**Kick-off: open-frame inverter generator**

Builders, market traders and householders want mains power away from a socket, clean enough for electronics as well as tools. Our dealers ask for a petrol set in an open frame, on wheels, that one person can move. We plan 30,000 a year.

**It must**
- give at least 3 kW without a break at 230 V, 50 Hz, in air of up to 40 °C
- run 4 hours at full load on one filling
- offer two 16 A mains sockets to CEE 7/3, a 12 V lighter-type outlet for at least 7 A, and an M5 earth terminal
- start from a button, and by hand when the battery is flat, with a pull below 200 N

**Handling**
- With its handle stowed it must fit a van bay 660 mm long, 660 mm wide and 580 mm high.
- Two people lift it into the van: at most 55 kg without petrol and oil.
- One person wheels it with a full tank, lifting no more than 200 N.
- It must survive knocks of 5 g in transport.

**Surroundings and safety**
- It works outdoors from −15 °C, in rain, to IP23.
- Fingers must not reach turning parts, and hot exhaust parts must be guarded.

**Cost**
- Works cost of €400 or less, battery included. Prefer one part that does two jobs to two parts.

**Shop and suppliers**
We assemble, weld, paint and test in house. We and our regular suppliers cover moulding in plastics and rubber, machining, sheet and tube work, every common way of casting, forging, powder metal, extrusion, gear cutting, heat treatment, winding, and electronics assembly. Catalogue engine and electrical parts are easy to get.

# The design

**From 3 kW at the socket back to the piston**

I rate the set at 3.5 kW: 3,500 W / 230 V = 15.2 A, just inside one 16 A breaker. Alternator and inverter lose about 430 W, so the crank must deliver 3.93 kW. A single four-stroke cylinder of 70 bore and 58 stroke sweeps 223 cm³. At 7.3 bar mean pressure it gives 13 N m, or 4.9 kW at 3,600 rpm.

At the brief's limit, 3.43 kW at the crank, 157 cm³ would do at the same pressure and speed. It would then run flat out, with nothing left for hot air or a saw starting up. I keep the larger engine.

At an assumed 400 g of petrol per kWh, full load burns 3.93 × 0.4 / 0.745 = 2.1 l/h. Four hours need 8.4 l; the tank holds 11 l.

**Fitting under 580 mm**

The crank lies 244 mm above the floor. With an upright cylinder the valve cover would end 236 mm higher, at 480. The tank adds 37 mm below its seam and 88 mm up to the top of the cap: 605 mm before any clearance, so upright fails. I lean the cylinder to 25 degrees above level. The head then lies under the tank's front edge, still inside the frame.

Along the crank stand alternator, engine, starter and inverter, 469 mm in all, in a frame 520 long.

**One fan for inverter and engine**

The inverter could sit behind the panel, with a fan of its own for its 180 W. Instead I put it in front of the engine's cooling-air intake. The flywheel fan moves an estimated 0.06 m³/s, which the inverter warms by only 180 / (1.2 × 1,005 × 0.06) = 2.5 K before the air reaches the cylinder. The cost aim decides this: one fan, no extra motor.

The inverter does not ride on the shaking engine. Three M6 bolts hold it to the frame, and a foam ring 12 thick, squeezed into a gap of 8.5, joins its duct to the starter housing. At 5 g its 3 kg push with 147 N. The upper stay takes about half of it, so each of the two lower brackets sees 37 N × 58 mm / 55.5 mm³ = 39 MPa when the knock comes along the crank, against 235 MPa for mild steel.

**Alternator and link voltage**

Twelve NdFeB magnets line a drawn steel cup that turns round the stator, with a gap of 0.8. Each weighs about 25 g and pulls outward with some 270 N at 3,600 rpm. In a cup that force presses it home; on an inner rotor it would load the glue.

Without load the stator gives 340 V, which a plain diode bridge would turn into 340 × 1.414 = 481 V. That is too near the 600 V of the transistors if the engine overspeeds. Three thyristors stop feeding the link at 394 V instead.

**Frame, wheels and handle**

Two hoops of 25.4 × 1.9 steel tube, four bends each, meet in two butt welds. A mitred cage would need a weld at each of those eight corners. Folded steel crossmembers carry four rubber engine mounts.

Full of petrol and oil the set weighs about 52.6 kg. Even with its centre of mass 50 mm from mid-frame toward the handle, the raised handle needs only 516 N × 178 / 754 = 122 N. I size the handle for 250 N. The plain tube is stressed most at its stop, 22 mm from the pivot: 250 N × 322 mm / 767 mm³ = 105 MPa, against 235 MPa for the steel. The 6 mm hole for the rubber buffer lies nearer the pivot, where the bending has dropped to 51 N m: 51,000 / 585 = 87 MPa. The hole's edge sees about three times the plain tube's 66 MPa, some 200 MPa, which is still under 235.

**Petrol above a hot muffler**

A blow-moulded tank would be light, but the muffler's flange ends 32 mm below the tank's floor and its shell may reach 400 °C. The tank is therefore drawn in steel in two halves and seam-welded. A heat shield covers the muffler's top, back and outer flank, and a slotted guard its front.

**Starting two ways**

A 12 V starter drives a 90-tooth ring gear through 12 teeth, a ratio of 7.5. For hand starting, two pawls catch a cup on the flywheel. The rope runs on a 50 mm radius, so 200 N gives 10 N m. A flyweight on the camshaft turns a pin that holds the exhaust valve open by about 0.9 mm at cranking speed, then drops out.

A stepper moves the choke. With a flat battery it would stand still and hold the choke through its gearing, so the choke's shaft also carries a hand lever, whose tip stands up beside the steppers' cover. This costs a clutch in the stepper, which slips at 0.06 N m; the motor's own 0.04 can't slip it. At the lever's tip, 26 mm out, a finger needs 0.06 / 0.026 = 2.3 N. At each start on the battery the board first runs the choke shut, to find its place again.

**Keeping out rain and fingers**

Each louvre blade of the inverter rises inward to a lip as high as its mouth, so falling rain has no straight way in. The alternator's air leaves through 72 slots 3.8 wide. The inverter's board is potted in its heat sink.

**Processes for 30,000 a year**

- Crankcase, cover, head, end housing and heat sink are die-cast in A380, with draft and cored holes, and machined where they seal, seat other parts or carry threads. An iron liner is cast into the barrel.
- Piston and connecting rod are die-cast too. The rod runs straight on the crank pin, which saves bearing shells.
- The crankshaft is forged in 42CrMo4.
- Timing gears and rockers are pressed and sintered, which leaves little to machine.
- Sheet parts are stamped.
- Panel, ducts and fans are moulded; those near the engine are glass-filled nylon.

**Bought parts**

Carburettor, steppers, starter, relay, ignition coil, plug, battery, 6205 bearings, oil seals, semiconductors, sockets, breakers, mounts and fasteners come from catalogues.

**Order of assembly**

1. Weld and paint frame, tank and muffler.
2. Build crank train, camshaft and lifters into the case, close it, then add head and rockers.
3. Fit flywheel, fan, starter and cowls at one end, the alternator at the other, then carburettor and air cleaner.
4. Lower the engine onto its mounts; add muffler and recoil starter.
5. Pot the inverter on the bench, lying flat, then bolt it to the frame.
6. Add battery, panel, tank and hoses; last come leg, wheels and handle.

**Check against the brief**

- 3 kW at 40 °C: to be tested. The sizing gives 3.5 kW, but the head's temperature is not calculated, so a heat run decides.
- 4 hours: to be tested; 11 / 2.1 = 5.2 h by the assumed consumption.
- Outlets: met. Two CEE 7/3 sockets, 12 V at 8 A, M5 earth stud.
- Button and hand start, pull below 200 N: both are provided, and with a flat battery 2.3 N on the hand lever moves the choke. Pull and cold start to be tested, also with a flat battery.
- Van bay: met, 598 × 598 × 526 mm with the handle hanging.
- 55 kg: met. The specified dry mass is 43.9 kg.
- Lift below 200 N: met by calculation, 122 N.
- 5 g: the inverter's lower brackets hold by calculation in a knock along the crank, 39 of 235 MPa; the whole set is to be tested.
- −15 °C and IP23: to be tested.
- Fingers and hot parts: guards are in place; to be tested with the standard finger. How hot the guards and the petrol get isn't shown; the heat run must measure both.
- €400: not costed; the parts list must be priced before release. The shared fan, the shell-less rod, the sintered parts and the two-hoop cage serve it.

Weak spots, of which the first and the last stay open and the other two I accept:
- The handle's stop bears 22 mm from the pivot, so 250 N at the grip becomes about 4 kN there. A bracket 13 mm shorter would let it bear only 11 mm out, at 8 kN. If it gave way, the lifted end would drop at the user's feet. The stop's weld and the bracket's roof must be calculated for the 4 kN, and strengthened if they fall short; then it needs a proof test.
- The plug is reached only after a hood is taken off, though one bolt frees it.
- A potted inverter is replaced, not repaired.
- The limit on the link voltage is calculated and must be measured at overspeed.

design.py (build123d, millimetres) builds the pieces and their assembly, and ends with product, the parts list, where each made piece names the folder of its shop programs. Part 1 of 8:

FILE: design.py
"""Open-frame petrol inverter generator, 3.5 kW: 224 cm3 engine, magnet alternator, inverter, 11 l tank, wheel kit."""
import functools
import math

from build123d import *


X, Y, Z = "X", "Y", "Z"
UP, DOWN, LEFT, RIGHT, FRONT, BACK = (0, 0, 1), (0, 0, -1), (-1, 0, 0), (1, 0, 0), (0, -1, 0), (0, 1, 0)
SIDES = (-1, 1)

# Sheet gauges and fasteners
GA20, GA18, GA16, GA14, GA13, GA11, GA10 = 0.91, 1.21, 1.52, 1.9, 2.28, 3.04, 3.42
PLATE = 4.76
CLEAR = {3: 3.4, 4: 4.5, 5: 5.5, 6: 6.6, 8: 9}
FLANGE_HEAD = {5: (8, 11.8, 5.4), 6: (10, 14.2, 6.6), 8: (13, 18, 8.1)}  # DIN 6921: flats, flange, height
PITCH = {3: 0.5, 4: 0.7, 5: 0.8, 6: 1, 8: 1.25}
PILOT = {2.9: 2.3, 4.2: 3.3}  # for tapping screws
WELD_HOLE = 8  # takes the centring collar of a DIN 929 M6 weld nut
TIE_SLOT, TIE_SLOTS = (6, 3), 9  # a cable tie's two slots, and their centres
GASKET = 0.5
PRESS = 0.04  # interference of pressed seats
SEAT_PRESS, GUIDE_PRESS = 0.09, 0.06  # of valve seats and guides, which go into the heated head and stay tight at 220 C
LEAD_IN, LEAD_IN_L = 0.3, 0.8  # the taper that starts a close fit
STRETCH = 0.025  # of rubber sleeves
WALL = 2.5  # mouldings
STOCK = 0.6  # left on die castings for machining
SLIDE_DRAFT = math.tan(math.radians(0.65))

# Frame
FRAME_L, FRAME_W, FRAME_H, FRAME_BOTTOM = 520, 481, 444, 70.5
TUBE, TUBE_WALL, TUBE_BEND = 25.4, GA14, 63.5
HOOP_SEAM = 84
POST_X, POST_Y = (FRAME_L - TUBE) / 2, (FRAME_W - TUBE) / 2
INNER_X, INNER_Y = POST_X - TUBE / 2, POST_Y - TUBE / 2
FRAME_TOP = FRAME_BOTTOM + FRAME_H
SILL_Z, TOP_Z = FRAME_BOTTOM + TUBE / 2, FRAME_TOP - TUBE / 2
CROSS_X, CROSS_W, CROSS_HAT, CROSS_TOP = (-138, 58), 90, 45, 85
RAIL_Z, RAIL_COPE, SIDE_RAIL_Y, SIDE_RAIL_BACK, SIDE_RAIL_APRON, SIDE_RAIL_H, END_RAIL_X, END_RAIL_H = 420, 2, -238, -198, 19, 20, 258, 34
LOOP_Y, LOOP_DROP = 75, 25
HOSE_HOLE, HOSE_TAB = (-51, -203), (-12, -200, 387)
FRAME_EARTH = (CROSS_X[1], -140)
LEG_BOLT_Y, LEG_W, FOOT_Y, FOOT_D, FOOT_H, FOOT_WEB = 25, 42, 85, 58, 26, 10
MOUNT_D, MOUNT_H, MOUNT_STUD = 36, 30, 12
MOUNT_SHIELD_W, MOUNT_SHIELD_DROP, MOUNT_SHIELD_TAB = 48, 34, 14
CARRIER_X, CARRIER_W, CARRIER_LIPS, ENGINE_WASHER = (-162, 96), 42, (7, 15), (21, 8.4, 4)  # the deep lip, behind
BATTERY, BATTERY_POST, BATTERY_POST_H, STRAP_HOOK = (151, 65, 94), (-64, 22), 3, (4, 15)
TRAY_HEEL, TRAY_LEAN, TRAY_LIP = (141, 192, CROSS_TOP - 0.18), 12, 10  # the battery leans clear of the inverter and the fan cover

# Wheels and handle
WHEEL_D, WHEEL_W, WHEEL_X, WHEEL_Y, RIM_D, SPOKES, SPOKE_POSE, TREADS, TREAD_DEPTH = 203, 45, 128, 276.5, 168, 6, 45, 29, 1.4
AXLE_D, AXLE_TIP_D, AXLE_L, AXLE_SHOULDER, HUB_CAP_D = 16, 10, 97, 48.5, 52
AXLE_FACE, AXLE_BRACKET = FRAME_W / 2 + GA11, (-24, 16)
CLIP_DEPTH = TUBE + 2 * GA11 + 1.5  # half a millimetre is left under the R-clip, for the bend and the powder coat
PIVOT_X, PIVOT_Z, HANDLE_BOLT_Y, HANDLE_SWING = -282, FRAME_TOP - 20, 24, 90
HANDLE_BOLTS, HANDLE_CHEEK = [(-POST_X, side * HANDLE_BOLT_Y) for side in SIDES], TUBE / 2 + 0.3
HANDLE_KNEES, HANDLE_JOG, HANDLE_L, GRIP_D, GRIP_L = (64, 168), 39, 396, 30, 110
BRACKET_X, BRACKET_ROOF, BRACKET_DROP, BUFFER_D, BUFFER_HOLE = (-29, 17), FRAME_TOP - PIVOT_Z, 14, 9, 6
SADDLE_GAP = TUBE + 0.6  # slips over the tube with both powder coats on; the bolts then close it
SADDLE_FOOT, STOP_Z, STOP_W, STOP_H = BRACKET_ROOF - SADDLE_GAP - GA10, -22, 19.05, 12.7
BUFFER_Z = SADDLE_FOOT - BUFFER_D / 2
SLEEVE_D, SLEEVE_WALL, SLEEVE_L, SLEEVE_HOLE = 14.287, 2.9, 2 * HANDLE_CHEEK, 14.5  # 9/16 inch tube, which bears an M8 bolt's 15 kN

# Tank, about the middle of its seam
TANK_Z, TANK_L, TANK_W, TANK_CORNER, SEAM_L, SEAM_W = 425, 438, 350, 45, 465, 392
TANK_SHOULDER, TANK_DECK, TANK_CROWN, TANK_DEPTH, TANK_DRAFT, TANK_BLEND = 28, 54, 58, 37, 10, 4
TANK_RIB_PITCH, TANK_VALLEY_W, TANK_VALLEY_DEPTH, TANK_LEDGE, TANK_STEP_X = 94, 36, 7, 7, 128
TANK_RIBS = (-TANK_RIB_PITCH, 0, TANK_RIB_PITCH)
TANK_BOLT_X, TANK_BOLT_Y, CUSHION_H, CUSHION_NECK, COLLAR_D, COLLAR_WALL, TANK_WASHER = 221, 185, 10, 14.5, 9.525, 1.5, (22, 6.6, 2)
COLLAR_SEAT = 9.7  # in mouldings, where a steel collar takes a bolt's clamp
WIDE_COLLAR, WIDE_COLLAR_SEAT = (11.112, 2.3), 11.3  # diameter and wall of those that stand over a weld nut's hole
TANK_BOLTS = [(i * TANK_BOLT_X, j * TANK_BOLT_Y) for i in SIDES for j in SIDES]
FILLER_X, FILLER_D, FILLER_BORE, FILLER_PITCH, FILLER_H, CAP_D, CAP_LOBES = 34, 62, 52, 3, 25, 100, 6
VENT_X, VENT_HOLE, FILLER_HOLE, BUNG_HOLE, CAP_SEAL, SQUEEZE = -41, 22, 57, 14, 2.5, 0.4
VENT_NECK, GROMMET_LIP, TAP_SEAL, TAP_SQUEEZE = 18, 1.8, 1.5, 0.3
SUMP_AT, SUMP_DEPTH, TAP_AT, TAP_DROP = (174, -130), 60, (177, -138), 27

# Engine, about the crank's axis in the cylinder's middle plane
ENGINE_AT, CRANK_H, TILT = (-42, 15, 244), 105, 25
BORE, STROKE, ROD_L, PIN_H, SKIRT = 70, 58, 92, 24, 18
THROW = STROKE / 2
DECK = THROW + ROD_L + PIN_H
LINER_D, LINER_FOOT, LINER_COLLAR_D, LINER_COLLAR_H, LINER_KEY = 76, 55, 78, 3, 0.6
LINER_GROOVES = [(z, z + 4) for z in range(76, 136, 10)]
LINER_TOP = DECK + 0.05  # the collar stands proud and bites the gasket
JOURNAL, CRANK_PIN, PISTON_PIN, PISTON_PIN_L, ROD_W, ROD_BOLT, ROD_LUG = 25, 30, 18, 40, 25, 20.5, 16
PISTON_D, LAND_D, RING_ROOT, RING_GROOVES = BORE - 0.1, BORE - 0.5, 64, [(PIN_H - 5, 1.25), (PIN_H - 8.5, 1.25), (PIN_H - 13, 2.55)]
RING_PLAY, END_FLOAT, PIN_FILLET, COUNTERWEIGHT_R, PIN_SWING = 0.05, 0.2, 1.5, 48.5, 149.5
BEARING_D, BEARING_W, BEARING_X, BEARING_FIT = 52, 15, (-68, 31), 0.012  # 6205 with C3 play, on k5 journals; the case's N7 bore is warmed to 100 C to take its ring
BEARING_SLIP, BORE_CHAMFER = 0.015, 0.6  # the cover's H7 bore slides over its ring
SEAL_D, SEAL_W, SEAL_X, SEAL_PASSAGE = 41.3, 6, (-75.5, 48), 37
SPLIT_X, COVER_X, COVER_BOSS_X, CASE_WALL, CASE_BACK, PLATE_X = -50, -74, -78, 4, 47, 58
FOOT_BOLT_X, FOOT_BOLT_Y, FOOT_PAD, FOOT_EDGE = 38, (-104, 86), 9, 10
ENGINE_FEET = [(i * FOOT_BOLT_X, y) for y in FOOT_BOLT_Y for i in SIDES]
CRANK_ROOM = [(70, 70, 56), (70, -99, 10), (-88, -99, 6), (-88, -35, 6), (-60, 28, 200), (-39, 70, 6)]
GEAR_ROOM = [(70, 70, 56), (70, -99, 10), (-88, -99, 6), (-88, -84, 8), (-117, -60, 30), (-117, -8, 40), (-53, 40, 12), (-39, 70, 6)]
COVER_BOLTS, COVER_DOWELS, DOWEL_HOLE = [(59, 59), (77, -40), (-66, -94), (-124, -30), (-51, 62), (36, -94)], [(76, 0), (-90, 21)], 5.98
MUFFLER_BOSS, MUFFLER_BOSS_X = (-100, -66), -92
SENSOR_AT, SENSOR_THREAD, RELAY_AT, RELAY_BOLTS = (6, -95, -76), 12, (0, 0, 86), 46
OIL_NECK, OIL_NECK_RISE, OIL_NECK_L, OIL_THREAD, OIL_PITCH, OIL_WASHER = (-73, 112, -59), 19, 58, 18, 1.5, 1.5
DRAIN_AT, DRAIN_THREAD, FINE_PITCH = (0, 77.5, -87), 10, 1.25
GEAR_MODULE, CRANK_TEETH, CAM_TEETH, GEAR_X, GEAR_W, CRANK_SEAT, CAM_SEAT, CAM_WEB = 2, 24, 48, -51, 11, 28, 15, 6
CAM_CENTRES, CAM_ANGLE = GEAR_MODULE * (CRANK_TEETH + CAM_TEETH) / 2, 54
CAM_JOURNAL, CAM_BODY, CAM_ENDS, CAM_THRUST, CAM_COLLAR = 14, 16.5, (-65, 41), 27, (-35.7, -27)
CAM_BASE, CAM_NOSE, CAM_LIFT, LOBE_W, LOBE_SPAN = 13, 5, 5.5, 10, 120
LOBE_PEAKS = (255, 465)  # crank degrees after firing: exhaust, inlet
RELEASE_AT, RELEASE_R, RELEASE_PIN, WEIGHT_R, WEIGHT_ROOM, WEIGHT_T = 630, 12, 4, 23.5, 80, 4  # the decompressor

# Cylinder and head: z along the bore from the crank's axis, y across it and upward
CAM_Y, CAM_Z = -CAM_CENTRES * math.sin(math.radians(CAM_ANGLE)), CAM_CENTRES * math.cos(math.radians(CAM_ANGLE))
HEAD_FACE, CHAMBER_TOP, HEAD_FLOOR, HEAD_TOP = DECK + GA20, 154, 186, 212
HEAD_BOLTS, HEAD_DOWELS = [(-33, 30), (33, 30), (-28, -43), (28, -43)], [(-29.5, -33), (29.5, -33)]
DECK_OUTLINE = [(48, 0), (47, 44, 16), (0, 45), (-47, 44, 16), (-48, 0), (-47, -42, 12), (-26, -74, 8), (0, -75), (26, -74, 8), (47, -42, 12)]
FIN_OUTLINE = [(48, 0), (47, 55, 12), (0, 56), (-47, 55, 12), (-48, 0), (-47, -74, 12), (0, -75), (47, -74, 12)]
CUT_FINS = {k: [*FIN_OUTLINE[:5], (x, 0), (x + 1, -74, 6), *FIN_OUTLINE[6:]] for k, x in ((3, -34.5), (7, -24))}  # these leave the die's steel room at the gear case
GALLERY = [(20, -69, 4), (21, -36.5, 2.5), (0, -46.5, 30), (-21, -36.5, 2.5), (-20, -69, 4)]
GALLERY_SEAL = 1.2  # its section is square
GALLERY_WALL = [(24, -72.5, 7), (25, -30), (-25, -30), (-24, -72.5, 7), (0, -73)]
BARREL_FINS, BARREL_FIN_T, BARREL_FIN_PITCH, HEAD_FINS, HEAD_FIN_T, HEAD_FIN_PITCH, DECK_T = 8, 2.9, 9.1, 3, 3.2, 8, 7
VALVE_X, VALVE_Y, VALVE_D, VALVE_L, STEM_D, SEAT_D, SEAT_H, GUIDE_D, GUIDE_Z, GUIDE_L = 14, -13, 22.5, 60, 5.5, 24, 6, 10, 173, 20
THROAT_D, STEM_NECK, COLLET_Z, COLLET_PLAY, VALVE_LASH = 19.5, 4.2, (-2.5, 2), 0.15, 0.15
ROTATOR_D, ROTATOR_T, ROTATOR_SKIRT = 8.5, 1.5, 3
EXHAUST_VALVE_L = VALVE_L - ROTATOR_T
COLLET_CONE = [(3.7, COLLET_Z[0]), (4.8, COLLET_Z[1])]
SPRING_D, SPRING_WIRE, SPRING_L = 19, 2.2, 21
LIFTER_D, LIFTER_FOOT, LIFTER_L, LIFTER_CUP, PUSH_ROD_D, PUSH_ROD_TOP = 8, 22, 38, 3, 5, 211
BALL_R, CUP_R, CUP_DEPTH, ADJUSTER_L, HEEL_RISE = 2.5, 3, 1.8, 14, 1.5  # the adjusting screw's ball and the push rod's cup
ROCKER_Y, ROCKER_Z, ROCKER_W, ROCKER_SHAFT, HOLDER_BOLTS, HOLDER_FOOT = -36, 217, 8, 8, [(0, -52), (0, -67)], 8
VALVE_COVER_Y, VALVE_COVER_H, COVER_LIP, COVER_GASKET = -40, 23, 3, 1
VALVE_COVER_BOLTS = [(i * 38.5, j * 39) for i in SIDES for j in SIDES]
BREATHER_AT, BREATHER_X, BREATHER_D, BREATHER_WALL, BREATHER_L = (18, 10.5), 28, 9.525, 1, 24
PLUG_TIP, PLUG_LEAN, PLUG_REACH, PLUG_THREAD, PLUG_ELBOW = (0, 17, CHAMBER_TOP), 15, 19, 14, 49.5
INLET_X, INLET_AT, INLET_D, INLET_THROAT, CARB_STUDS = 54, (-34, 175), 19, (-22, 170), 43
EXHAUST_X, EXHAUST_AT, EXHAUST_D, EXHAUST_STUDS = -52, (VALVE_Y, 168), 20, 48
SHROUD_Y, GUIDE_Y, SHROUD_BOLTS, GUIDE_BOLTS = 58, -86, [(-14, 134), (14, 134)], [(0, 157), (0, 174)]
SHROUD_FOOT, SHROUD_WAIST, GUIDE_KNEE, GUIDE_HEM, GUIDE_SKIRT_X = 74, 44, 116, -77.5, -32
PLUG_NOTCH, HEAD_FIN_OUTLINE = 32, [(48, 0), (47, 55, 12), (0, 56), (-47, 55, 12), (-48, 0), (-47, -82, 12), (0, -83), (47, -82, 12)]
COWL_X, COWL_WALL, COWL_END, COWL_EAR, COWL_BOLTS = 50.5, 2, 181, 16, [(SHROUD_Y + 11, 142), (GUIDE_Y - 10, 170)]
FLAP_H, HOOD_FACE, HOOD_NOSE, HOOD_CHIN, HOOD_BOLT, HOOD_FORK = 196, 211, 232.5, -108, (26.5, 17.5), 22
LEAD_STAY_REACH, LEAD_STAY_RISE, LEAD_STAY_W, LEAD_D = 68, 28, 12, 5

# Flywheel end
GEAR_KEY = (13, 17, 15.5)  # Woodruff key 4 x 5 x 13: its diameter, and its centre and top over the axis
TAPER_D, TAPER_TIP, TAPER_L, SHAFT_THREAD, SHAFT_PITCH = 24, 18, 30, 14, 1.5  # 1:5
KEY_D, KEY_W, KEY_RISE, KEY_TOP, KEYWAY_TOP, KEY_IN = 19, 4, 15, 13, 13.3, 13  # Woodruff keys 4 x 7.5 x 19
FLYWHEEL_D, FLYWHEEL_X, FLYWHEEL_FACE, FLYWHEEL_TAPER_X, FLYWHEEL_NOSE, CUP_X, PEG_PCD = 166, 62, 90, 61, 38, 93, 50
RING_TEETH, PINION_TEETH, RING_W, RING_SEAT, RING_SHRINK, PINION_THROW, PINION_HOLE = 90, 12, 8, 160, 0.09, 10, 30
PINION_Y = GEAR_MODULE * (RING_TEETH + PINION_TEETH) / 2
STARTER_BOLTS, COIL_BOLTS, COIL_X, MAGNET_X = [(108, -38), (108, 38)], [(-30, 101), (30, 101)], 74, 80
SCROLL = [(122, 102, 85), (122, -20, 50), (70, -102, 70), (-69, -113, 24), (-107, -68, 30), (-136, 5, 25), (-90, 102, 30)]
SCROLL_BOLTS, FAN_COVER_X, FAN_EYE = [(-30, 113), (105, 85), (108, -63), (-126, -49)], 130, 124
ENGINE_EARTH = (74, 109)  # a bare lug of the crankcase that holds nothing but the protective earth
FAN_MOUTH_X, FAN_MOUTH_Z = (65, 108), (18, 84)  # toward the head
SPARK_ADVANCE, MAGNET_SPAN = 25, 50  # degrees before top dead centre at which the magnet bridges the coil's legs
RECOIL_PCD, RECOIL_R, RECOIL_TOP, RECOIL_SLOTS, POST_D, POST_NECK, POST_SPIGOT = 162, 69, 172, 24, 16, 10.5, 10
REEL_X, REEL_FACE, REEL_D, ROPE_R, ROPE_X, REWIND_X, EYELET_D = 146, 142, 116, 50, 154, (162.5, 169.5), 13
PAWL_R, PAWL_X, PAWL_T, PAWL_PIVOT, PAWL_PIN, PAWL_SWING, GUIDE_LAG, REEL_POSE = 19, 134, 4.8, 6, (-1.2, -11), 32, 30, -4
PAWL_SPRING = (0.4, 4.3, 990, 5, 2.4)  # wire, coil radius, degrees coiled, legs, hooks
RELEASE_SPRING = (0.5, 3, 2160, 6, 2.4)
DRAG_SPRING_D, DRAG_SPRING_WIRE = 14, 1.2
ROPE_PULL, LEAD_HOLE, LEAD_HOLE_D, BRIDGE_X, BRIDGE_H, FAN_COVER_DRAFT = 900, (103, -58), 12, 80, 3, 2
STARTER_STUD, RELAY_STUDS, RELAY_H, STAY_ARM, STAY_FINGER = (-25, 116, 30), 15, 32, 68, (-21, 42)

# Alternator end
HOUSING_D, HOUSING_X, HOUSING_PCD, HOUSING_FLOOR, HOUSING_PILOT, END_COVER_PCD, END_COVER_X = 180, -100, 92, 4, 2, 198, -186
HOUSING_VENT_PCD, HOUSING_VENT_W = 137, 17  # IP2X: what the crankcase cover leaves open of these air inlets passes no finger
STATOR_D, STATOR_BORE, STATOR_X, STATOR_L, STATOR_PCD, STATOR_SPIGOT, YOKE_D = 144, 40, -106, 38, 54, 6, 76
TEETH, POWER_COILS, FIRST_TOOTH, TOOTH_W, BOBBIN_T, SLOT_COAT, BARRIER_T = 18, 15, 100, 10, 3, 0.25, 2
NEEDLE_LANE, MAGNET_ARC = 2.4, 23  # the winder's needle runs in this lane between two coils; a magnet spans so many degrees
POLES, AIR_GAP, MAGNET_T, MAGNET_L, ROTOR_X, ROTOR_FLOOR, ROTOR_PCD, ROTOR_TAPER_X = 12, 0.8, 3, 38, -102, -158, 50, -129
ROTOR_EYE, ROTOR_VENTS, ROTOR_VENT_D, ROTOR_VENT_PCD, HUB_FLANGE_D, HUB_FLANGE_T, HUB_NOSE, ALTERNATOR_FAN_D = 30, 8, 20, 86, 64, 6, 4, 162
END_COVER_SLOTS, END_COVER_SLOT_W, END_COVER_SLOT_L = 72, 3.8, 22  # ISO 13857: slots up to 4 wide keep a fingertip from what runs 2 behind them
COIL_TURNS, COIL_WIRE, LINE_VOLTS, LINE_AMPS, RPM = 42, 1.18, 280, 8, 3600  # three phases in star at full load: 340 V without load, behind 8.7 ohm a phase, leaves 360 V on the link
AUXILIARY_TURNS, AUXILIARY_WIRE, AUXILIARY_AMPS = 18, 1.4, 8  # one coil each for the 12 V outlet, the charger and the inverter's controller
ROTOR_R = STATOR_D / 2 + AIR_GAP + MAGNET_T

# Inverter, in the engine's coordinates
BOX_W, BOX_Z, BOX_BACK, BOX_SEAM, BOX_END, BOX_FACE = 224, (-113, 130), 184, 202, 272, 283
BOX_SCREWS, BOX_POST = [(i * 91, z) for i in SIDES for z in (-79, 97)], 245
LOUVRE_ROWS, LOUVRE_PITCH, LOUVRE_Z, LOUVRE_COLUMNS, LOUVRE_STEP = 10, 12.5, -53, 6, 31
LOUVRE_MOUTH, LOUVRE_DEPTH, LOUVRE_LIP = (27.5, 7.5), 9, 1.5
BOX_FEET, BOX_HANGER = [(side * 70, -98) for side in SIDES], (-38, 113)  # it is bolted to the frame here
BEARER_X, BEARER_W, BEARER_HAT, BOX_BRACKET_W, BOX_BRACKET_EAR = 163, 54, 22, 36, 12  # the bearer's place is the frame's x
DUCT_R, DUCT_EYE, DUCT_GAP, DUCT_SEAL_T = 96, 80, 8.5, 12  # the engine shakes in this gap, which a foam ring closes
STATOR_SOCKET, STATOR_WINDOW, LOOM_HOLE, LOOM_HOLE_D, SOCKET_DEPTH = (30, 112), (26, 13.5), (68, 110), 18, 15

# Inverter module, about the root of its heat sink's fins
SINK_SIZE, SINK_Z, SINK_X, SINK_FLOOR, SINK_LAND, SINK_H = (182, 162), 10, 222, 4, 5, 34
SINK_FINS, SINK_FIN_PITCH, SINK_FIN_H, SINK_EARTH = 17, 10, 26, (53, 93)
SINK_SCREWS = [(i * 99, j * 45) for i in SIDES for j in SIDES]
INVERTER_BOARD, BOARD_LIFT, BOARD_T, BOARD_CORNER = (168, 148), 17, 1.6, 3
BOARD_SCREWS = [(i * 75, j * 68) for i in SIDES for j in SIDES]
IGBT_X, BRIDGE_LEGS, IGBT_SPACING, IGBT_PITCH, PACKAGE_HOLE, THERMAL_PAD = -30, (-45, 5), 22, 5.45, 20, 0.5
RECTIFIER_AT, RECTIFIER_PITCH, DC_RECTIFIER, DC_RECTIFIER_H, DC_RECTIFIER_TABS = (-50, 58), 7.5, (-8, 98), 11, 9
CHOKE_CORE, CHOKE_BUILD, CHOKE_PINS, CHOKE_TURNS, CHOKE_WIRE, OUTPUT_CHOKE_X = (42, 24, 20), 3, 44.6, 40, 2, 31
THYRISTORS = [(x, RECTIFIER_AT[1]) for x in (-2 * SINK_FIN_PITCH, 0, 2 * SINK_FIN_PITCH)]  # they hold the link at 394 V, however fast the engine runs
STATOR_PADS, OUTPUT_PADS = (-50, 50), (71, 53)
VOLTS, WATTS, HZ = 230, 3500, 50
AMPS = round(WATTS / VOLTS, 1)

# Intake, about the inlet port's mouth
INSULATOR_L, CARB_L, THROTTLE_X, CHOKE_X, CARB_TOP, BUTTERFLY_SWING, BUTTERFLY_PLAY = 12, 43, 9, 34, 18, 75, 0.06
VENTURI_D, JET_POST_D, BOWL_TOP, BOWL_FLOOR, NEEDLE_Y, NEEDLE_SEAT, BOWL_D, FLOAT_D, FLOAT_Z = 15, 8, -26, -51, 8.5, -21, 34, 28, (-46, -32)
CARB_X = INSULATOR_L + 2 * GASKET
CLEANER_NECK, CLEANER_NUT, CLEANER_BACK, CLEANER_SEAM, SEPARATOR_X, CLEANER_END = CARB_X + CARB_L + GASKET, 70, 83, 91, 92, 128
CLEANER_OUTLINE = [(-42, -114, 14), (44, -114, 14), (44, 34, 14), (-42, 34, 14)]
CLEANER_MID, CLEANER_SLOTS, CLEANER_SLOT_PITCH, SEPARATOR_T, ELEMENT_T, CLEANER_SEAL = (1, -40), 6, 9.5, 1.5, 12, 1.5
ELEMENT_SQUEEZE, CLEANER_FIELD = 3.5, [(96, -99, 1.5), (114, -99, 1.5), (114, -38, 1.5), (96, -38, 1.5)]
BREATHER_SPIGOT, VAPOUR_SPIGOT = (-28, 22), (-28, -50)
STEPPER_Z, STEPPER_D, STEPPER_H, COUPLING_L, STEPPER_SCREWS = 37, 24, 27, 7, [(CARB_L / 2, -20), (CARB_L / 2, 20)]
COUPLING_D, CHOKE_LEVER_Z, CHOKE_LEVER_L, CHOKE_LEVER_W, CHOKE_LEVER_H = 9, 28, 27, 8, 18

# Muffler
MUFFLER_OUTLINE = [(-234, 168, 18), (-140, 168, 18), (-140, 318, 18), (-165, 350, 18), (-234, 350, 18)]
MUFFLER_FRONT, MUFFLER_SEAM, MUFFLER_BACK, GUARD_Y, GUARD_RIM = -186, -118, -97, -202, -198
GUARD_BOLTS, TAIL_AT, TAIL_LEAN, TAIL_SCREWS, TAIL_D = [(-176, 328), (-158, 181)], (-184, 227), 16, 41, 22.225
GUARD_OUTLINE, GUARD_DEPTH, PIPE_COVER_TOP = [(-242, 153, 10), (-130, 153, 24), (-130, 302, 30), (-172, 361, 10), (-242, 361, 10)], 12, 363
PIPE_COVER_X, PIPE_COVER_L, PIPE_COVER_BEND, BEAD_AT, BEAD_L, BEAD_W, BEAD_H = (-192, -134), 100, 2, (-162, -148), 80, 4, 1.5
FRONT_BEAD_Z, FRONT_BEAD_L = 353.5, 9
GUARD_SLOTS, GUARD_SLOT_X, GUARD_SLOT_W = [(323, -195), (299, -161), (275, -155)], -231, 11
HEAT_SHIELD_X, HEAT_SHIELD_Z, HEAT_SHIELD_BOLTS = (-240, -134), (190, 361), [(-205, 325), (-205, 210)]
FLAP_Z, FLAP_BOLT, MUFFLER_DRAFT = (160, 360), (-162, 260), 1
GUARD_POST = MUFFLER_FRONT - GUARD_RIM - GA20
MUFFLER_FIELD, FIELD_DEPTH, ARRESTER_BORE, ARRESTER_RING = [(-200, 256, 8), (-160, 256, 8), (-160, 310, 8), (-200, 310, 8)], 2, 19, (25, 1)
GUARD_BEADS = [(20, 10, 4.5, (-223, 205)), (20, 10, 4.5, (-223, 243)), (33, 7, 3.3, (-214.5, 349))]
EXHAUST_PIPE_L, TAIL_WALL, TAIL_L = 70, 1.2, 88

# Control panel; places are (x, z)
PANEL_BACK, PANEL_FACE, PLATE_Y, PANEL_TAB_Y, REAR_BOX_Y = 204, 242, 238, POST_Y + GA13 / 2, 182
PANEL_OUTLINE = [(233, 197, 8), (233, 423, 8), (-233, 423, 8), (-233, 264, 8), (-86, 264, 20), (-50, 197, 14)]
PANEL_BOLTS = [(213, 388), (213, 229), (-213, 388), (-213, 286)]
PLATE_OUTLINE = [(80, 221, 9), (80, 395, 9), (-184, 395, 9), (-184, 289, 9), (-72, 289, 20), (-37, 221, 12)]
PLATE_SCREWS = [(71, 386), (-175, 386), (-175, 298), (-31, 230), (71, 230)]
PLATE_FACE = PLATE_Y + GA18
POCKET_OUTLINE = [(186, 281, 12), (186, 392, 12), (133, 392, 10), (133, 360, 12), (108, 352, 9), (108, 281, 12)]
POCKET_FLOOR, ROPE_EYE, START_BUTTON, PANEL_GROOVES = 208, (138, 322), (113, 374), (228, 248, 268)
POCKET_HOLE, POCKET_HOLE_D = (164, 380), 7
ROPE_EYE_D, ROPE_EYE_RIM = 10, 0.8
PANEL_FIELD = [(189, 212, 9), (189, 276.5, 2), (105, 276.5, 2), (105, 212, 9)]
SOCKETS, SOCKET_SIZE, SOCKET_HOLES, LID_HINGE, LID_SWING = [(-73, 342), (-128, 342)], 50, 38, (22, 10), 100
PARALLEL_PORTS, BREAKERS, DC_SOCKET, ENGINE_SWITCH, EARTH_STUD = [(-73, 378), (-128, 378)], [(-34, 360), (-34, 329)], (-1, 342), (-166, 358), (-164, 316)
BEZEL_AT, BEZEL_PITCH, BEZEL_T = (37, 335), 17, 1.5
SWITCH_FACE, SWITCH_BODY, SWITCH_DEPTH, SWITCH_TABS = (21, 25), (19, 22), 12, 7
SWITCH_KEY_W, SWITCH_KEY_R, SWITCH_PIVOT, SWITCH_SWING = 16, 9.3, -1, 24
PLUNGER_STEM, BUTTON_SHARE, BUTTON_FLOOR, BUTTON_TRAVEL, RESET_D, RESET_FLOOR, RESET_TRAVEL = 8, 0.75, 0.6, 1.2, 6.5, 3, 3
BREAKER_DEPTH, BREAKER_TABS, DC_SOCKET_DEPTH, DC_SOCKET_TABS, MAINS_DEPTH, PORT_DEPTH, LAMP_DEPTH, START_DEPTH = 34, 18, 38, 12, 28, 22, 20, 28
REAR_OUTLINE = [(81, 250, 8), (81, 366, 8), (51, 396, 8), (-155, 396, 8), (-185, 366, 8), (-185, 318, 8), (-155, 288, 8), (-73, 288, 19), (-55, 253, 8), (-1, 220, 8), (51, 220, 8)]
REAR_WALL, REAR_BOSS, REAR_NOTCH_Z, POWER_SOCKET, POWER_WINDOW = 2, 14, 352, (10, 368), (22, 16.5)
CONTROL_BOARD, CONTROL_AT, CONTROL_LIFT, LOOM_HEADER, LINK_HEADER = (96, 72), (21, 280), 8, (-9, -27), (25, -27)
CONTROL_SCREWS = [(i * 42, j * 30) for i in SIDES for j in SIDES]


# ---------------------------------------------------------------- sketches and features
# An outline is a list of corners (u, v) or (u, v, radius). Seen along X, u and v are y and z; along Y, x and z; along Z, x and y.

def polar(r, degrees):
    return r * math.cos(math.radians(degrees)), r * math.sin(math.radians(degrees))


def swung(p, degrees):
    return tuple(Vector(p).rotate(Axis.Z, degrees))[:2]


def circle_of(pcd, count, start=0):
    return [polar(pcd / 2, start + k * 360 / count) for k in range(count)]


def around(axis, count, start=0):
    """A circular pattern about an axis."""
    return Locations(*[Rot(**{axis: start + k * 360 / count}) for k in range(count)])


def rect(u0, u1, v0, v1, r=0):
    return [(u0, v0, r), (u1, v0, r), (u1, v1, r), (u0, v1, r)]


def centred(w, h, r=0, at=(0, 0)):
    return rect(at[0] - w / 2, at[0] + w / 2, at[1] - h / 2, at[1] + h / 2, r)


def symmetric(half):
    return [*half, *[(-p[0], *p[1:]) for p in reversed(half)]]


def hexagon(flats):
    return circle_of(flats / math.cos(math.radians(30)), 6)


def disc(d, at=(0, 0)):
    return Face(Wire.make_circle(d / 2, Plane((*at, 0))))


def corners(outline):
    """Each corner with its radius and the ways in and out."""
    points = [Vector(*p[:2]) for p in outline]
    for k, p in enumerate(points):
        yield p, (*outline[k], 0)[2], (p - points[k - 1]).normalized(), (points[(k + 1) % len(points)] - p).normalized()


def closed(runs):
    """The face inside single points and three-point arcs, joined by lines."""
    edges = []
    for run, following in zip(runs, [*runs[1:], runs[0]]):
        if len(run) == 3:
            edges.append(Edge.make_three_point_arc(*run))
        if (Vector(run[-1]) - Vector(following[0])).length > 1e-6:
            edges.append(Edge.make_line(run[-1], following[0]))
    return Face(Wire(edges))


def sketch(outline):
    if isinstance(outline, (Face, Sketch)):
        return outline.face()
    runs = []
    for p, r, way_in, way_out in corners(outline):
        half = math.radians(way_in.get_angle(way_out)) / 2
        reach = r * math.tan(half)
        runs.append((p - way_in * reach, p + (way_out - way_in).normalized() * (r / math.cos(half) - r), p + way_out * reach) if r else (p,))
    return closed(runs)


def shifted(p, way_in, way_out, d):
    """A corner moved by d to the left of both its edges."""
    q = p + Vector(-way_in.Y - way_out.Y, way_in.X + way_out.X) * (d / (1 + way_in.dot(way_out)))
    return q.X, q.Y


def inset(outline, d):
    hand = math.copysign(1, sum(a[0] * b[1] - a[1] * b[0] for a, b in zip(outline, [*outline[1:], outline[0]])))
    return [(*shifted(p, a, b, d * hand), r and max(r - d * hand * math.copysign(1, a.cross(b).Z), 0.5)) for p, r, a, b in corners(outline)]


def strip(line, t):
    """The section of bent sheet: line is one face and the metal lies to its left. Inside radii are t unless a corner names its own."""
    near, far = [], []
    for k, (p, r, a, b) in enumerate(corners(line)):
        a, b = (b, b) if k == 0 else (a, a) if k == len(line) - 1 else (a, b)
        r, bend = r or t, a.cross(b).Z
        radii = (0, 0) if abs(bend) < 1e-9 else (r + t, r) if bend > 0 else (r, r + t)
        near.append((p.X, p.Y, radii[0]))
        far.append((*shifted(p, a, b, t), radii[1]))
    return near + far[::-1]


def hull(*circles):
    """The face that a band encloses round circles (u, v, diameter), listed anticlockwise."""
    ways = [math.degrees(math.atan2(b[1] - a[1], b[0] - a[0]) - math.acos((a[2] - b[2]) / 2 / math.dist(a[:2], b[:2])))
            for a, b in zip(circles, [*circles[1:], circles[0]])]
    return closed([[Vector(u, v) + Vector(polar(d / 2, ways[k - 1] + share * ((ways[k] - ways[k - 1]) % 360))) for share in (0, 0.5, 1)]
                   for k, (u, v, d) in enumerate(circles)])


def lozenge(centres, ear, waist, at=(0, 0), lean=0):
    """A two-bolt flange."""
    return Pos(*at) * Rot(Z=lean) * hull((-centres / 2, 0, ear), (0, 0, waist), (centres / 2, 0, ear), (0, 0, waist))


def pair(centres, at=(0, 0), lean=0):
    return [(at[0] + u, at[1] + v) for u, v in circle_of(centres, 2, lean)]


def sector(r0, r1, span, middle=0):
    return closed([[polar(r, middle + way * k * span / 2) for k in (-1, 0, 1)] for r, way in ((r1, 1), (r0, -1))])


def gear(teeth, start=0, backlash=0.1):
    """Involute teeth of 20 degrees; the first points at start."""
    pitch = GEAR_MODULE * teeth / 2
    base, root, tip = pitch * math.cos(math.radians(20)), pitch - 1.25 * GEAR_MODULE, pitch + GEAR_MODULE
    roll = lambda r: math.tan(math.acos(base / r)) - math.acos(base / r)
    half = lambda r: math.degrees((math.pi * GEAR_MODULE / 2 - backlash) / (2 * pitch) + roll(pitch) - roll(max(r, base)))
    flank, runs = (max(base, root), pitch, tip), []
    for k in range(teeth):
        a = start + k * 360 / teeth
        runs += [[polar(root, a - half(root))], [polar(r, a - half(r)) for r in flank], [polar(r, a + half(r)) for r in flank[::-1]], [polar(root, a + half(root))]]
    return closed(runs)


def plane(axis, h):
    return {X: Plane.YZ.offset(h), Y: Plane.XZ.offset(-h), Z: Plane.XY.offset(h)}[axis]


def level(shape, axis, h):
    """The edges that lie wholly at h along the axis."""
    return [e for e in shape.edges() if all(abs(getattr(e @ k, axis) - h) < 1e-3 for k in (0, 0.4, 1))]


def creases(shape):
    """The edges at which two faces meet at an angle."""
    beside = {}
    for face in shape.faces():
        for edge in face.edges():
            beside.setdefault(edge, []).append(face)
    return [edge for edge, faces in beside.items() if faces[0].normal_at(edge @ 0.5).get_angle(faces[-1].normal_at(edge @ 0.5)) > 1]


def slab(axis, outline, a, b, draft=0, edge=0):
    """An outline extruded from a to b; it narrows by draft toward b, where its rim is rounded by edge."""
    face, way = plane(axis, a) * sketch(outline), Vector(**{axis: b - a}).normalized()
    body = extrude(face if face.normal_at().dot(way) > 0 else -face, abs(b - a), dir=way, taper=draft, mode=Mode.PRIVATE).solid()
    return body.fillet(edge, level(body, axis, b)) if edge else body


def pad(axis, outline, a, b, draft=0, edge=0, mode=Mode.ADD):
    add(slab(axis, outline, a, b, draft, edge), mode=mode)


def pad_all(pads, mode=Mode.ADD):
    """A table of pads, each with the sizes that pad takes."""
    add([slab(*sizes) for sizes in pads], mode=mode)


def pocket_all(pockets):
    pad_all(pockets, Mode.SUBTRACT)


def pocket(axis, outline, a, b, draft=0, edge=0):
    pad(axis, outline, a, b, draft, edge, Mode.SUBTRACT)


def trim(axis, outline, a=-600, b=600, draft=0):
    pad(axis, outline, a, b, draft, mode=Mode.INTERSECT)


def pegs(axis, d, a, b, at=((0, 0),), draft=0):
    """Round bodies from a to b, d across at a."""
    length, way = abs(b - a), Vector(**{axis: b - a})
    feet = [Plane(plane(axis, a).from_local_coords(tuple(p)), z_dir=way) for p in at]
    tip = d / 2 - length * math.tan(math.radians(draft))
    return [Solid.make_cone(d / 2, tip, length, foot) if draft else Solid.make_cylinder(d / 2, length, foot) for foot in feet]


def boss(axis, d, a, b, at=((0, 0),), draft=0, mode=Mode.ADD):
    add(pegs(axis, d, a, b, at, draft), mode=mode)


def drill(axis, d, a, b, at=((0, 0),), draft=0):
    boss(axis, d, a, b, at, draft, Mode.SUBTRACT)


def boss_all(bosses, mode=Mode.ADD):
    """A table of bosses, each with the sizes that boss takes."""
    add([peg for sizes in bosses for peg in pegs(*sizes)], mode=mode)


def drill_all(holes):
    boss_all(holes, Mode.SUBTRACT)


def threaded(axis, d, a, b, at=((0, 0),)):
    """Blind threads from a to b; the tap drill goes two pitches further."""
    return (axis, d, a, b, at), (axis, round(d - PITCH[d], 1), b, b + math.copysign(2 * PITCH[d], b - a), at)


def tap_all(threads, plain=()):
    """A table of threads, and the plain holes that are cut with them."""
    drill_all([*plain, *(hole for sizes in threads for hole in threaded(*sizes))])


def tap(*sizes):
    tap_all([sizes])


def cored(axis, d, a, b, at=((0, 0),), under=2 * STOCK, draft=1):
    """The tapered hole that a die casts for a bore or thread to be cut in."""
    stock = math.copysign(STOCK, b - a)
    return axis, d - under, a - stock, b - stock, at, draft


def belled(axis, d, a, b):
    """The cast chamfer that leads into a bore's mouth at a."""
    way = math.copysign(1, b - a)
    return axis, d + 2 * (BORE_CHAMFER + STOCK), a - way * STOCK, a + way * (BORE_CHAMFER + 2 * STOCK), [(0, 0)], 45


def parted(axis, outline, width, draft, edge=0):
    """A pad that is drafted both ways from a parting at 0."""
    for side in SIDES:
        pad(axis, outline, 0, side * width / 2, draft, edge)


def turn(axis, profile, at=(0, 0), mode=Mode.ADD):
    """Revolves a profile of (radius, place along the axis)."""
    body = revolve(Plane.XZ * sketch(profile), Axis.Z, mode=Mode.PRIVATE)
    add(Plane(plane(axis, 0).from_local_coords(tuple(at)), z_dir=Vector(**{axis: 1})) * body.solid(), mode=mode)


def led_in(d, a, b, way=-1):
    """The profile of a shaft from a to b, with a lead-in at b; with way 1, that of a bore."""
    return [(d / 2, a), (d / 2, b - math.copysign(LEAD_IN_L, b - a)), (d / 2 + way * LEAD_IN, b)]


def blend(axis, sections, edge=0, mode=Mode.ADD):
    """Lofts straight through (place, outline) sections; the last one's rim is rounded by edge."""
    body = loft([plane(axis, h) * sketch(outline) for h, outline in sections], ruled=True, mode=Mode.PRIVATE).solid()
    add(body.fillet(edge, level(body, axis, sections[-1][0])) if edge else body, mode=mode)


def cup(axis, outline, a, b, wall, draft, edge):
    """A shell that is open at a and closed at b."""
    pad(axis, outline, a, b, draft, edge)
    pocket(axis, inset(outline, wall), a, b - math.copysign(wall, b - a), draft, max(edge - wall, 0.5))


def flared(axis, outline, a, b, draft, edge, root):
    """One face of a drawn shell: a drafted body that runs out into a flat land at a."""
    with BuildPart() as form:
        pad(axis, outline, a, b, draft, edge)
        pad(axis, centred(1600, 1600), a, a - math.copysign(5, b - a))
        fillet([e for e in level(form.part, axis, a) if e.length < 1500], root)
    return form.part


def setback(t, draft):
    """How far the foot of a drafted wall moves in, t under the skin."""
    return t * math.tan(math.radians(45 - draft / 2))


def drawn_forms(axis, outline, a, b, t, draft, edge, root=2):
    """The outside and the inside of a deep-drawn shell whose flange lies on a."""
    step = math.copysign(t, b - a)
    return (flared(axis, outline, a + step, b, draft, edge, root),
            flared(axis, inset(outline, setback(t, draft)), a, b - step, draft, edge - t, root + t))


def drawn(*sizes, **more):
    """A deep-drawn shell; trim() then gives its flange an outline."""
    outside, inside = drawn_forms(*sizes, **more)
    add(outside)
    add(inside, mode=Mode.SUBTRACT)


def pipe(points, d, bend, bore=0):
    """Tube, hose or wire along straights with round bends; bend is one radius, or one for each corner."""
    with BuildLine(mode=Mode.PRIVATE) as path:
        FilletPolyline(*points, radius=bend)
    start = Plane(points[0], z_dir=Vector(points[1]) - Vector(points[0]))
    sweep(start * (disc(d) - disc(bore) if bore else disc(d)), path.wire())


def ring(d, bore, h):
    with BuildPart() as part:
        boss(Z, d, 0, h)
        drill(Z, bore, 0, h)
    return part.part


def torsion_hooks(wire, r, angle, leg, hook):
    """Where the two hooks of a torsion spring stand."""
    return (r, -leg), tuple(Vector(polar(r, angle)) + Vector(polar(leg, angle + 90)))[:2]


def torsion_spring(wire, r, angle, leg, hook):
    """Coiled through angle about z, from the x axis; the legs end in hooks that point down and up."""
    pitch, bend = 1.25 * wire, 2 * wire
    first, last = torsion_hooks(wire, r, angle, leg, hook)
    height = pitch * angle / 360
    with BuildLine(mode=Mode.PRIVATE) as path:
        FilletPolyline((*first, -hook), (*first, 0), (r, 0, 0), radius=bend)
        for a in range(0, angle, 90):
            ThreePointArc(*[(*polar(r, b), pitch * b / 360) for b in (a, (a + min(a + 90, angle)) / 2, min(a + 90, angle))])
        FilletPolyline((*polar(r, angle), height), (*last, height), (*last, height + hook), radius=bend)
    sweep(Pos(*first, -hook) * disc(wire), path.wire())


def seat(point, way=UP):
    """The place of a part whose own z points along way."""
    return Plane(tuple(point), z_dir=way).location


def seats(axis, h, points, way):
    return [seat(plane(axis, h).from_local_coords(tuple(p)), way) for p in points]


def spot(place, *point):
    return (place * Pos(*point)).position


def heading(place, way=UP):
    return spot(place, *way) - place.position


END_COVER_BOLTS = circle_of(END_COVER_PCD, 3)
ENGINE = Pos(*ENGINE_AT)
LEANED = Rot(X=90 - TILT)
CYLINDER = ENGINE * LEANED
CAM_AT = tuple(spot(LEANED, 0, CAM_Y, CAM_Z))[1:]
INTAKE = Pos(spot(CYLINDER, INLET_X, *INLET_AT))
CARB = INTAKE * Pos(CARB_X, 0, 0)
EXHAUST = Pos(spot(CYLINDER, EXHAUST_X, *EXHAUST_AT))
VALVE_COVER = CYLINDER * Pos(0, VALVE_COVER_Y, HEAD_TOP + COVER_GASKET)
PLUG_SEAT = Pos(*PLUG_TIP) * Rot(X=-PLUG_LEAN) * Pos(0, 0, PLUG_REACH)
OIL_MOUTH = Pos(*OIL_NECK) * Rot(X=OIL_NECK_RISE - 90)
OIL_ROOT = (OIL_MOUTH * Pos(Z=3 - OIL_NECK_L)).position
BATTERY_AT = Pos(TRAY_HEEL) * Rot(X=-TRAY_LEAN) * Pos(0, -BATTERY[1] / 2, GA16)
TANK = Pos(0, 0, TANK_Z)
TAP = TANK * Pos(*TAP_AT, -SUMP_DEPTH - 3)
VENT = TANK * Pos(VENT_X, 0, TANK_CROWN)
CARRIER_TOP = ENGINE_AT[2] - CRANK_H
SEAT_TOP = CARRIER_TOP - GA13 - MOUNT_H
MOUNTS = [(x, ENGINE_AT[1] + y) for y in FOOT_BOLT_Y for x in CROSS_X]


# ---------------------------------------------------------------- standard parts

def cross_recess(head, height):
    pocket(Z, centred(0.5 * head, 0.12 * head), height, 0.45 * height)
    pocket(Z, centred(0.12 * head, 0.5 * head), height, 0.45 * height)


@functools.cache
def make_flange_bolt(d, length, crossed=False):
    flats, flange, height = FLANGE_HEAD[d]
    with BuildPart() as part:
        pad(Z, hexagon(flats), 0, height)
        turn(Z, [(flats / 2 - 0.3, height), (flats, height), (flats, height - flats / 3)], mode=Mode.SUBTRACT)
        turn(Z, [(0, -length), (d / 2 - 0.6, -length), (d / 2, 0.6 - length), (d / 2, 0), (flange / 2, 0), (flange / 2, 1), (flats / 2 - 0.5, 2.2), (0, 2.2)])
        if crossed:
            cross_recess(flats, height)
    return part.part

@functools.cache
def make_nut(d, flats, height, flange=0):
    with BuildPart() as part:
        pad(Z, hexagon(flats), 0, height)
        turn(Z, [(flats / 2 - 0.2, height), (flats, height), (flats, height - flats / 4)], mode=Mode.SUBTRACT)
        if flange:
            turn(Z, [(0, 0), (flange / 2, 0), (flange / 2, 1), (flats / 2 - 0.5, 2.2), (0, 2.2)])
        drill(Z, d, 0, height)
    return part.part


def make_flange_nut(d):
    return make_nut(d, FLANGE_HEAD[d][0], d, FLANGE_HEAD[d][1])


def make_weld_nut():
    """DIN 929 M6, as welded: its collar stands in the sheet's hole."""
    with BuildPart() as part:
        add(make_nut(6, 11, 5))
        turn(Z, rect(3, WELD_HOLE / 2 - 0.05, -0.7, 0))
    return part.part


@functools.cache
def make_pan_screw(d, length):
    head, height = {2.9: (5.5, 2.4), 3: (5.6, 2.4), 4: (8, 3.1), 4.2: (8, 3.5), 5: (9.5, 3.7)}[d]
    tip, point = (0.4 * d, 0.12 * d) if d == int(d) else (0.1 * d, 0.8 * d)
    with BuildPart() as part:
        turn(Z, [(0, -length), (tip, -length), (d / 2, point - length), (d / 2, 0), (head / 2, 0), (head / 2, height, height / 2), (0, height)])
        cross_recess(head, height)
    return part.part


@functools.cache
def make_pivot_bolt():
    """ISO 7380 M8 x 40."""
    with BuildPart() as part:
        turn(Z, [(0, -40), (3.4, -40), (4, -39.4), (4, 0), (7, 0), (7, 1.4), (4.2, 4.4, 3), (0, 4.4)])
        pocket(Z, hexagon(5), 4.4, 1.8)
    return part.part


def make_pin(d, length):
    """Dowels stand on z = 0; studs have a negative length."""
    with BuildPart() as part:
        boss(Z, d, 0, length)
        chamfer(part.edges().filter_by(GeomType.CIRCLE), 0.1 * d)
    return part.part


def make_hose(points, d, bore, bend):
    with BuildPart() as part:
        pipe([Vector(p) - Vector(points[0]) for p in points], d, bend, bore)
    return part.part


# ---------------------------------------------------------------- frame

def hoop(seam):
    """The centre line of one end of the cage, from its seam in one sill to that in the other."""
    side = [(seam, POST_Y, SILL_Z), (POST_X, POST_Y, SILL_Z), (POST_X, POST_Y, TOP_Z)]
    return [*[(x, -y, z) for x, y, z in side], *side[::-1]]


WHEEL_HOOP, HANDLE_HOOP = hoop(HOOP_SEAM), hoop(-HOOP_SEAM)
HOOP_HOLES = (Z, SLEEVE_HOLE, FRAME_TOP, FRAME_TOP - TUBE - 5, [(-x, y) for x, y in HANDLE_BOLTS])


def make_frame_hoop():
    """The two hoops are butt-welded clear of the axle brackets, where a crossmember bridges the seams."""
    with BuildPart() as part:
        pipe(WHEEL_HOOP, TUBE, TUBE_BEND, TUBE - 2 * TUBE_WALL)
    return part.part


def make_handle_hoop():
    with BuildPart() as part:
        pipe(HANDLE_HOOP, TUBE, TUBE_BEND, TUBE - 2 * TUBE_WALL)
        drill(*HOOP_HOLES)
    return part.part


def make_sleeve(length):
    """Takes the clamp of an M8 bolt."""
    return ring(SLEEVE_D, SLEEVE_D - 2 * SLEEVE_WALL, length)


def hat_section(width, hat):
    """Its brims pass under the sills and its crown butts against them."""
    brim, notch = FRAME_BOTTOM - GA14 - CROSS_TOP, hat / 2 + 6.5
    pad(Y, strip(symmetric([(-width / 2, brim), (-hat / 2, brim), (-hat / 2, -GA14)]), GA14), -POST_Y - 3, POST_Y + 3)
    with around(Z, 2):
        pocket(Z, rect(-notch, notch, INNER_Y, FRAME_W, 1.5), 1, -20)


def make_crossmember():
    with BuildPart() as part:
        hat_section(CROSS_W, CROSS_HAT)
        drill(Z, CLEAR[8], 0, -GA14, pair(2 * LEG_BOLT_Y, lean=90))
        drill(Z, WELD_HOLE, 0, -GA14, [(0, FRAME_EARTH[1])])
    return part.part


def make_inverter_bearer():
    with BuildPart() as part:
        hat_section(BEARER_W, BEARER_HAT)
    return part.part


def box_bracket(line):
    """A bent strap that begins with an ear for a weld nut; the origin is on the inverter's back, at the bolt."""
    with BuildPart() as part:
        pad(Y, strip(line, GA11), -BOX_BRACKET_W / 2, BOX_BRACKET_W / 2)
        fillet(part.edges().filter_by(Axis.X).filter_by(lambda e: abs(abs(e.center().Z) - BOX_BRACKET_EAR) < 0.01), 8)
        drill(X, WELD_HOLE, 0, -GA11)
    return part.part


def make_inverter_bracket():
    """Stands on the bearer."""
    foot, toe = CROSS_TOP + GA11 - ENGINE_AT[2] - BOX_FEET[0][1], BEARER_X + BEARER_HAT / 2 - 5 - ENGINE_AT[0] - BOX_BACK
    return box_bracket([(toe, foot), (0, foot), (0, BOX_BRACKET_EAR)])


STAY_RISE = BOX_Z[1] + 2 - BOX_HANGER[1]


def make_inverter_stay():
    """Reaches over the inverter to the end rail's apron."""
    apron = END_RAIL_X - GA16 - ENGINE_AT[0] - BOX_BACK
    return box_bracket([(0, -BOX_BRACKET_EAR), (0, STAY_RISE), (apron, STAY_RISE), (apron, RAIL_Z - 8 - ENGINE_AT[2] - BOX_HANGER[1])])


def make_mount_seat():
    rise = SEAT_TOP - CROSS_TOP - GA13
    with BuildPart() as part:
        pad(X, strip(symmetric([(-30, 0), (-17, 0), (-17, rise)]), GA13), -19, 19)
        drill(Z, CLEAR[8], rise, rise + GA13)
    return part.part


def make_side_rail():
    """Its ends are coped to the posts, and its apron reaches under the tank's seam."""
    depth, post, apron = SIDE_RAIL_BACK - SIDE_RAIL_Y, -POST_Y - SIDE_RAIL_Y, TANK_BOLT_X - 14
    half = [(INNER_X + RAIL_COPE, -1), (INNER_X + RAIL_COPE, post), (INNER_X, post), (INNER_X, depth), (apron, depth, 2), (apron, depth + SIDE_RAIL_APRON, 4)]
    with BuildPart() as part:
        pad(X, strip([(depth + SIDE_RAIL_APRON, 0), (0, 0), (0, -SIDE_RAIL_H), (post, -SIDE_RAIL_H)], GA16), -POST_X, POST_X)
        trim(Z, symmetric(half))
        drill(Z, TUBE, 0, -SIDE_RAIL_H, pair(2 * POST_X, (0, post)))
        drill(Z, 12, 0, -GA16, [(HOSE_HOLE[0], HOSE_HOLE[1] - SIDE_RAIL_Y)])  # the vent hose passes here
    return part.part


def make_end_rail():
    """Its ends are coped to the posts, and its ears carry the tank."""
    ear, waist, end = TANK_BOLT_X - 11, TANK_L / 2 + 5, -SIDE_RAIL_BACK - 0.5
    half = [(END_RAIL_X + 1, INNER_Y + RAIL_COPE), (POST_X, INNER_Y + RAIL_COPE), (POST_X, INNER_Y), (INNER_X + 1, INNER_Y), (INNER_X + 1, end),
            (ear, end, 4), (ear, TANK_BOLT_Y - 15, 4), (waist, TANK_BOLT_Y - 30, 4)]
    with BuildPart() as part:
        pad(Y, strip([(END_RAIL_X, -END_RAIL_H), (END_RAIL_X, 0), (ear, 0)], GA16), -POST_Y, POST_Y)
        trim(Z, [*half, *[(p[0], -p[1], *p[2:]) for p in half[::-1]]])
        drill(Z, TUBE, 0, -GA16, pair(2 * POST_Y, (POST_X, 0), 90))
        drill(Z, WELD_HOLE, 0, -GA16, pair(2 * TANK_BOLT_Y, (TANK_BOLT_X, 0), 90))
    return part.part


def make_axle_bracket():
    """Straddles the sill; the origin is on the axle."""
    with BuildPart() as part:
        pad(X, strip(symmetric([(-TUBE / 2, z) for z in AXLE_BRACKET]), GA11), -20, 20)
        drill(Y, AXLE_TIP_D + 0.3, -20, 20)
    return part.part


def make_panel_tab():
    reach = INNER_X - PANEL_BOLTS[0][0]
    with BuildPart() as part:
        pad(Y, [(reach, -12), (reach, 12), (-11, 12, 6), (-11, -12, 6)], -GA13, 0)
        drill(Y, WELD_HOLE, -GA13, 0)
    return part.part


def make_hose_tab():
    top = RAIL_Z - GA16 - HOSE_TAB[2]
    with BuildPart() as part:
        pad(X, strip([(GA14, -8), (GA14, top), (-16, top)], GA14), -8, 8)
        drill(Y, PILOT[4.2], 0, GA14)
    return part.part


def make_strap_loop():
    with BuildPart() as part:
        pad(Y, strip(symmetric([(TUBE / 2, 2), (TUBE / 2, -LOOP_DROP)]), GA16), -8, 8)
    return part.part


def make_battery_tray():
    """Lips hold the battery's sides, and the ends turn up, then out as hooks for the strap. Its heel and a foot stand on the crossmember"""
    end, side = [size / 2 + 0.3 + GA16 for size in BATTERY[:2]]
    edge = side - 2 * GA16 - 1
    sole = [tuple(spot(BATTERY_AT.inverse(), 0, y, CROSS_TOP))[1:] for y in (100, TRAY_HEEL[1] - 30)]
    sill = spot(BATTERY_AT.inverse(), 0, POST_Y, SILL_Z)
    reach = sill.Y - math.sqrt((TUBE / 2) ** 2 - (TRAY_LIP - sill.Z) ** 2)
    with BuildPart() as part:
        pad(Y, strip(symmetric([(-end - 9, STRAP_HOOK[1]), (-end, STRAP_HOOK[1]), (-end, -GA16)]), GA16), -edge, edge)
        for way in SIDES:
            pocket(X, rect(way * 5, way * 50, TRAY_LIP, 40), -100, 100)
        pocket(Z, rect(-100, 8 - end, -50, -5), -5, 40)
        with BuildPart():
            pad(Y, strip([(9 - end, 0), (2 - end, 0), (2 - end, -20)], GA16), -25, -8)
            trim(X, [*sole, (0, 5), (-50, 5)])
        for span in ((-71, -35), (11, 41)):  # the rear lips turn out to the sill
            pad(X, strip([(0, -GA16), (side, -GA16), (side, TRAY_LIP), (reach, TRAY_LIP)], GA16), *span)
        for span in ((-62, -24), (4, 71)):
            pad(X, strip([(-side, TRAY_LIP), (-side, -GA16), (0, -GA16)], GA16), *span)
    return part.part
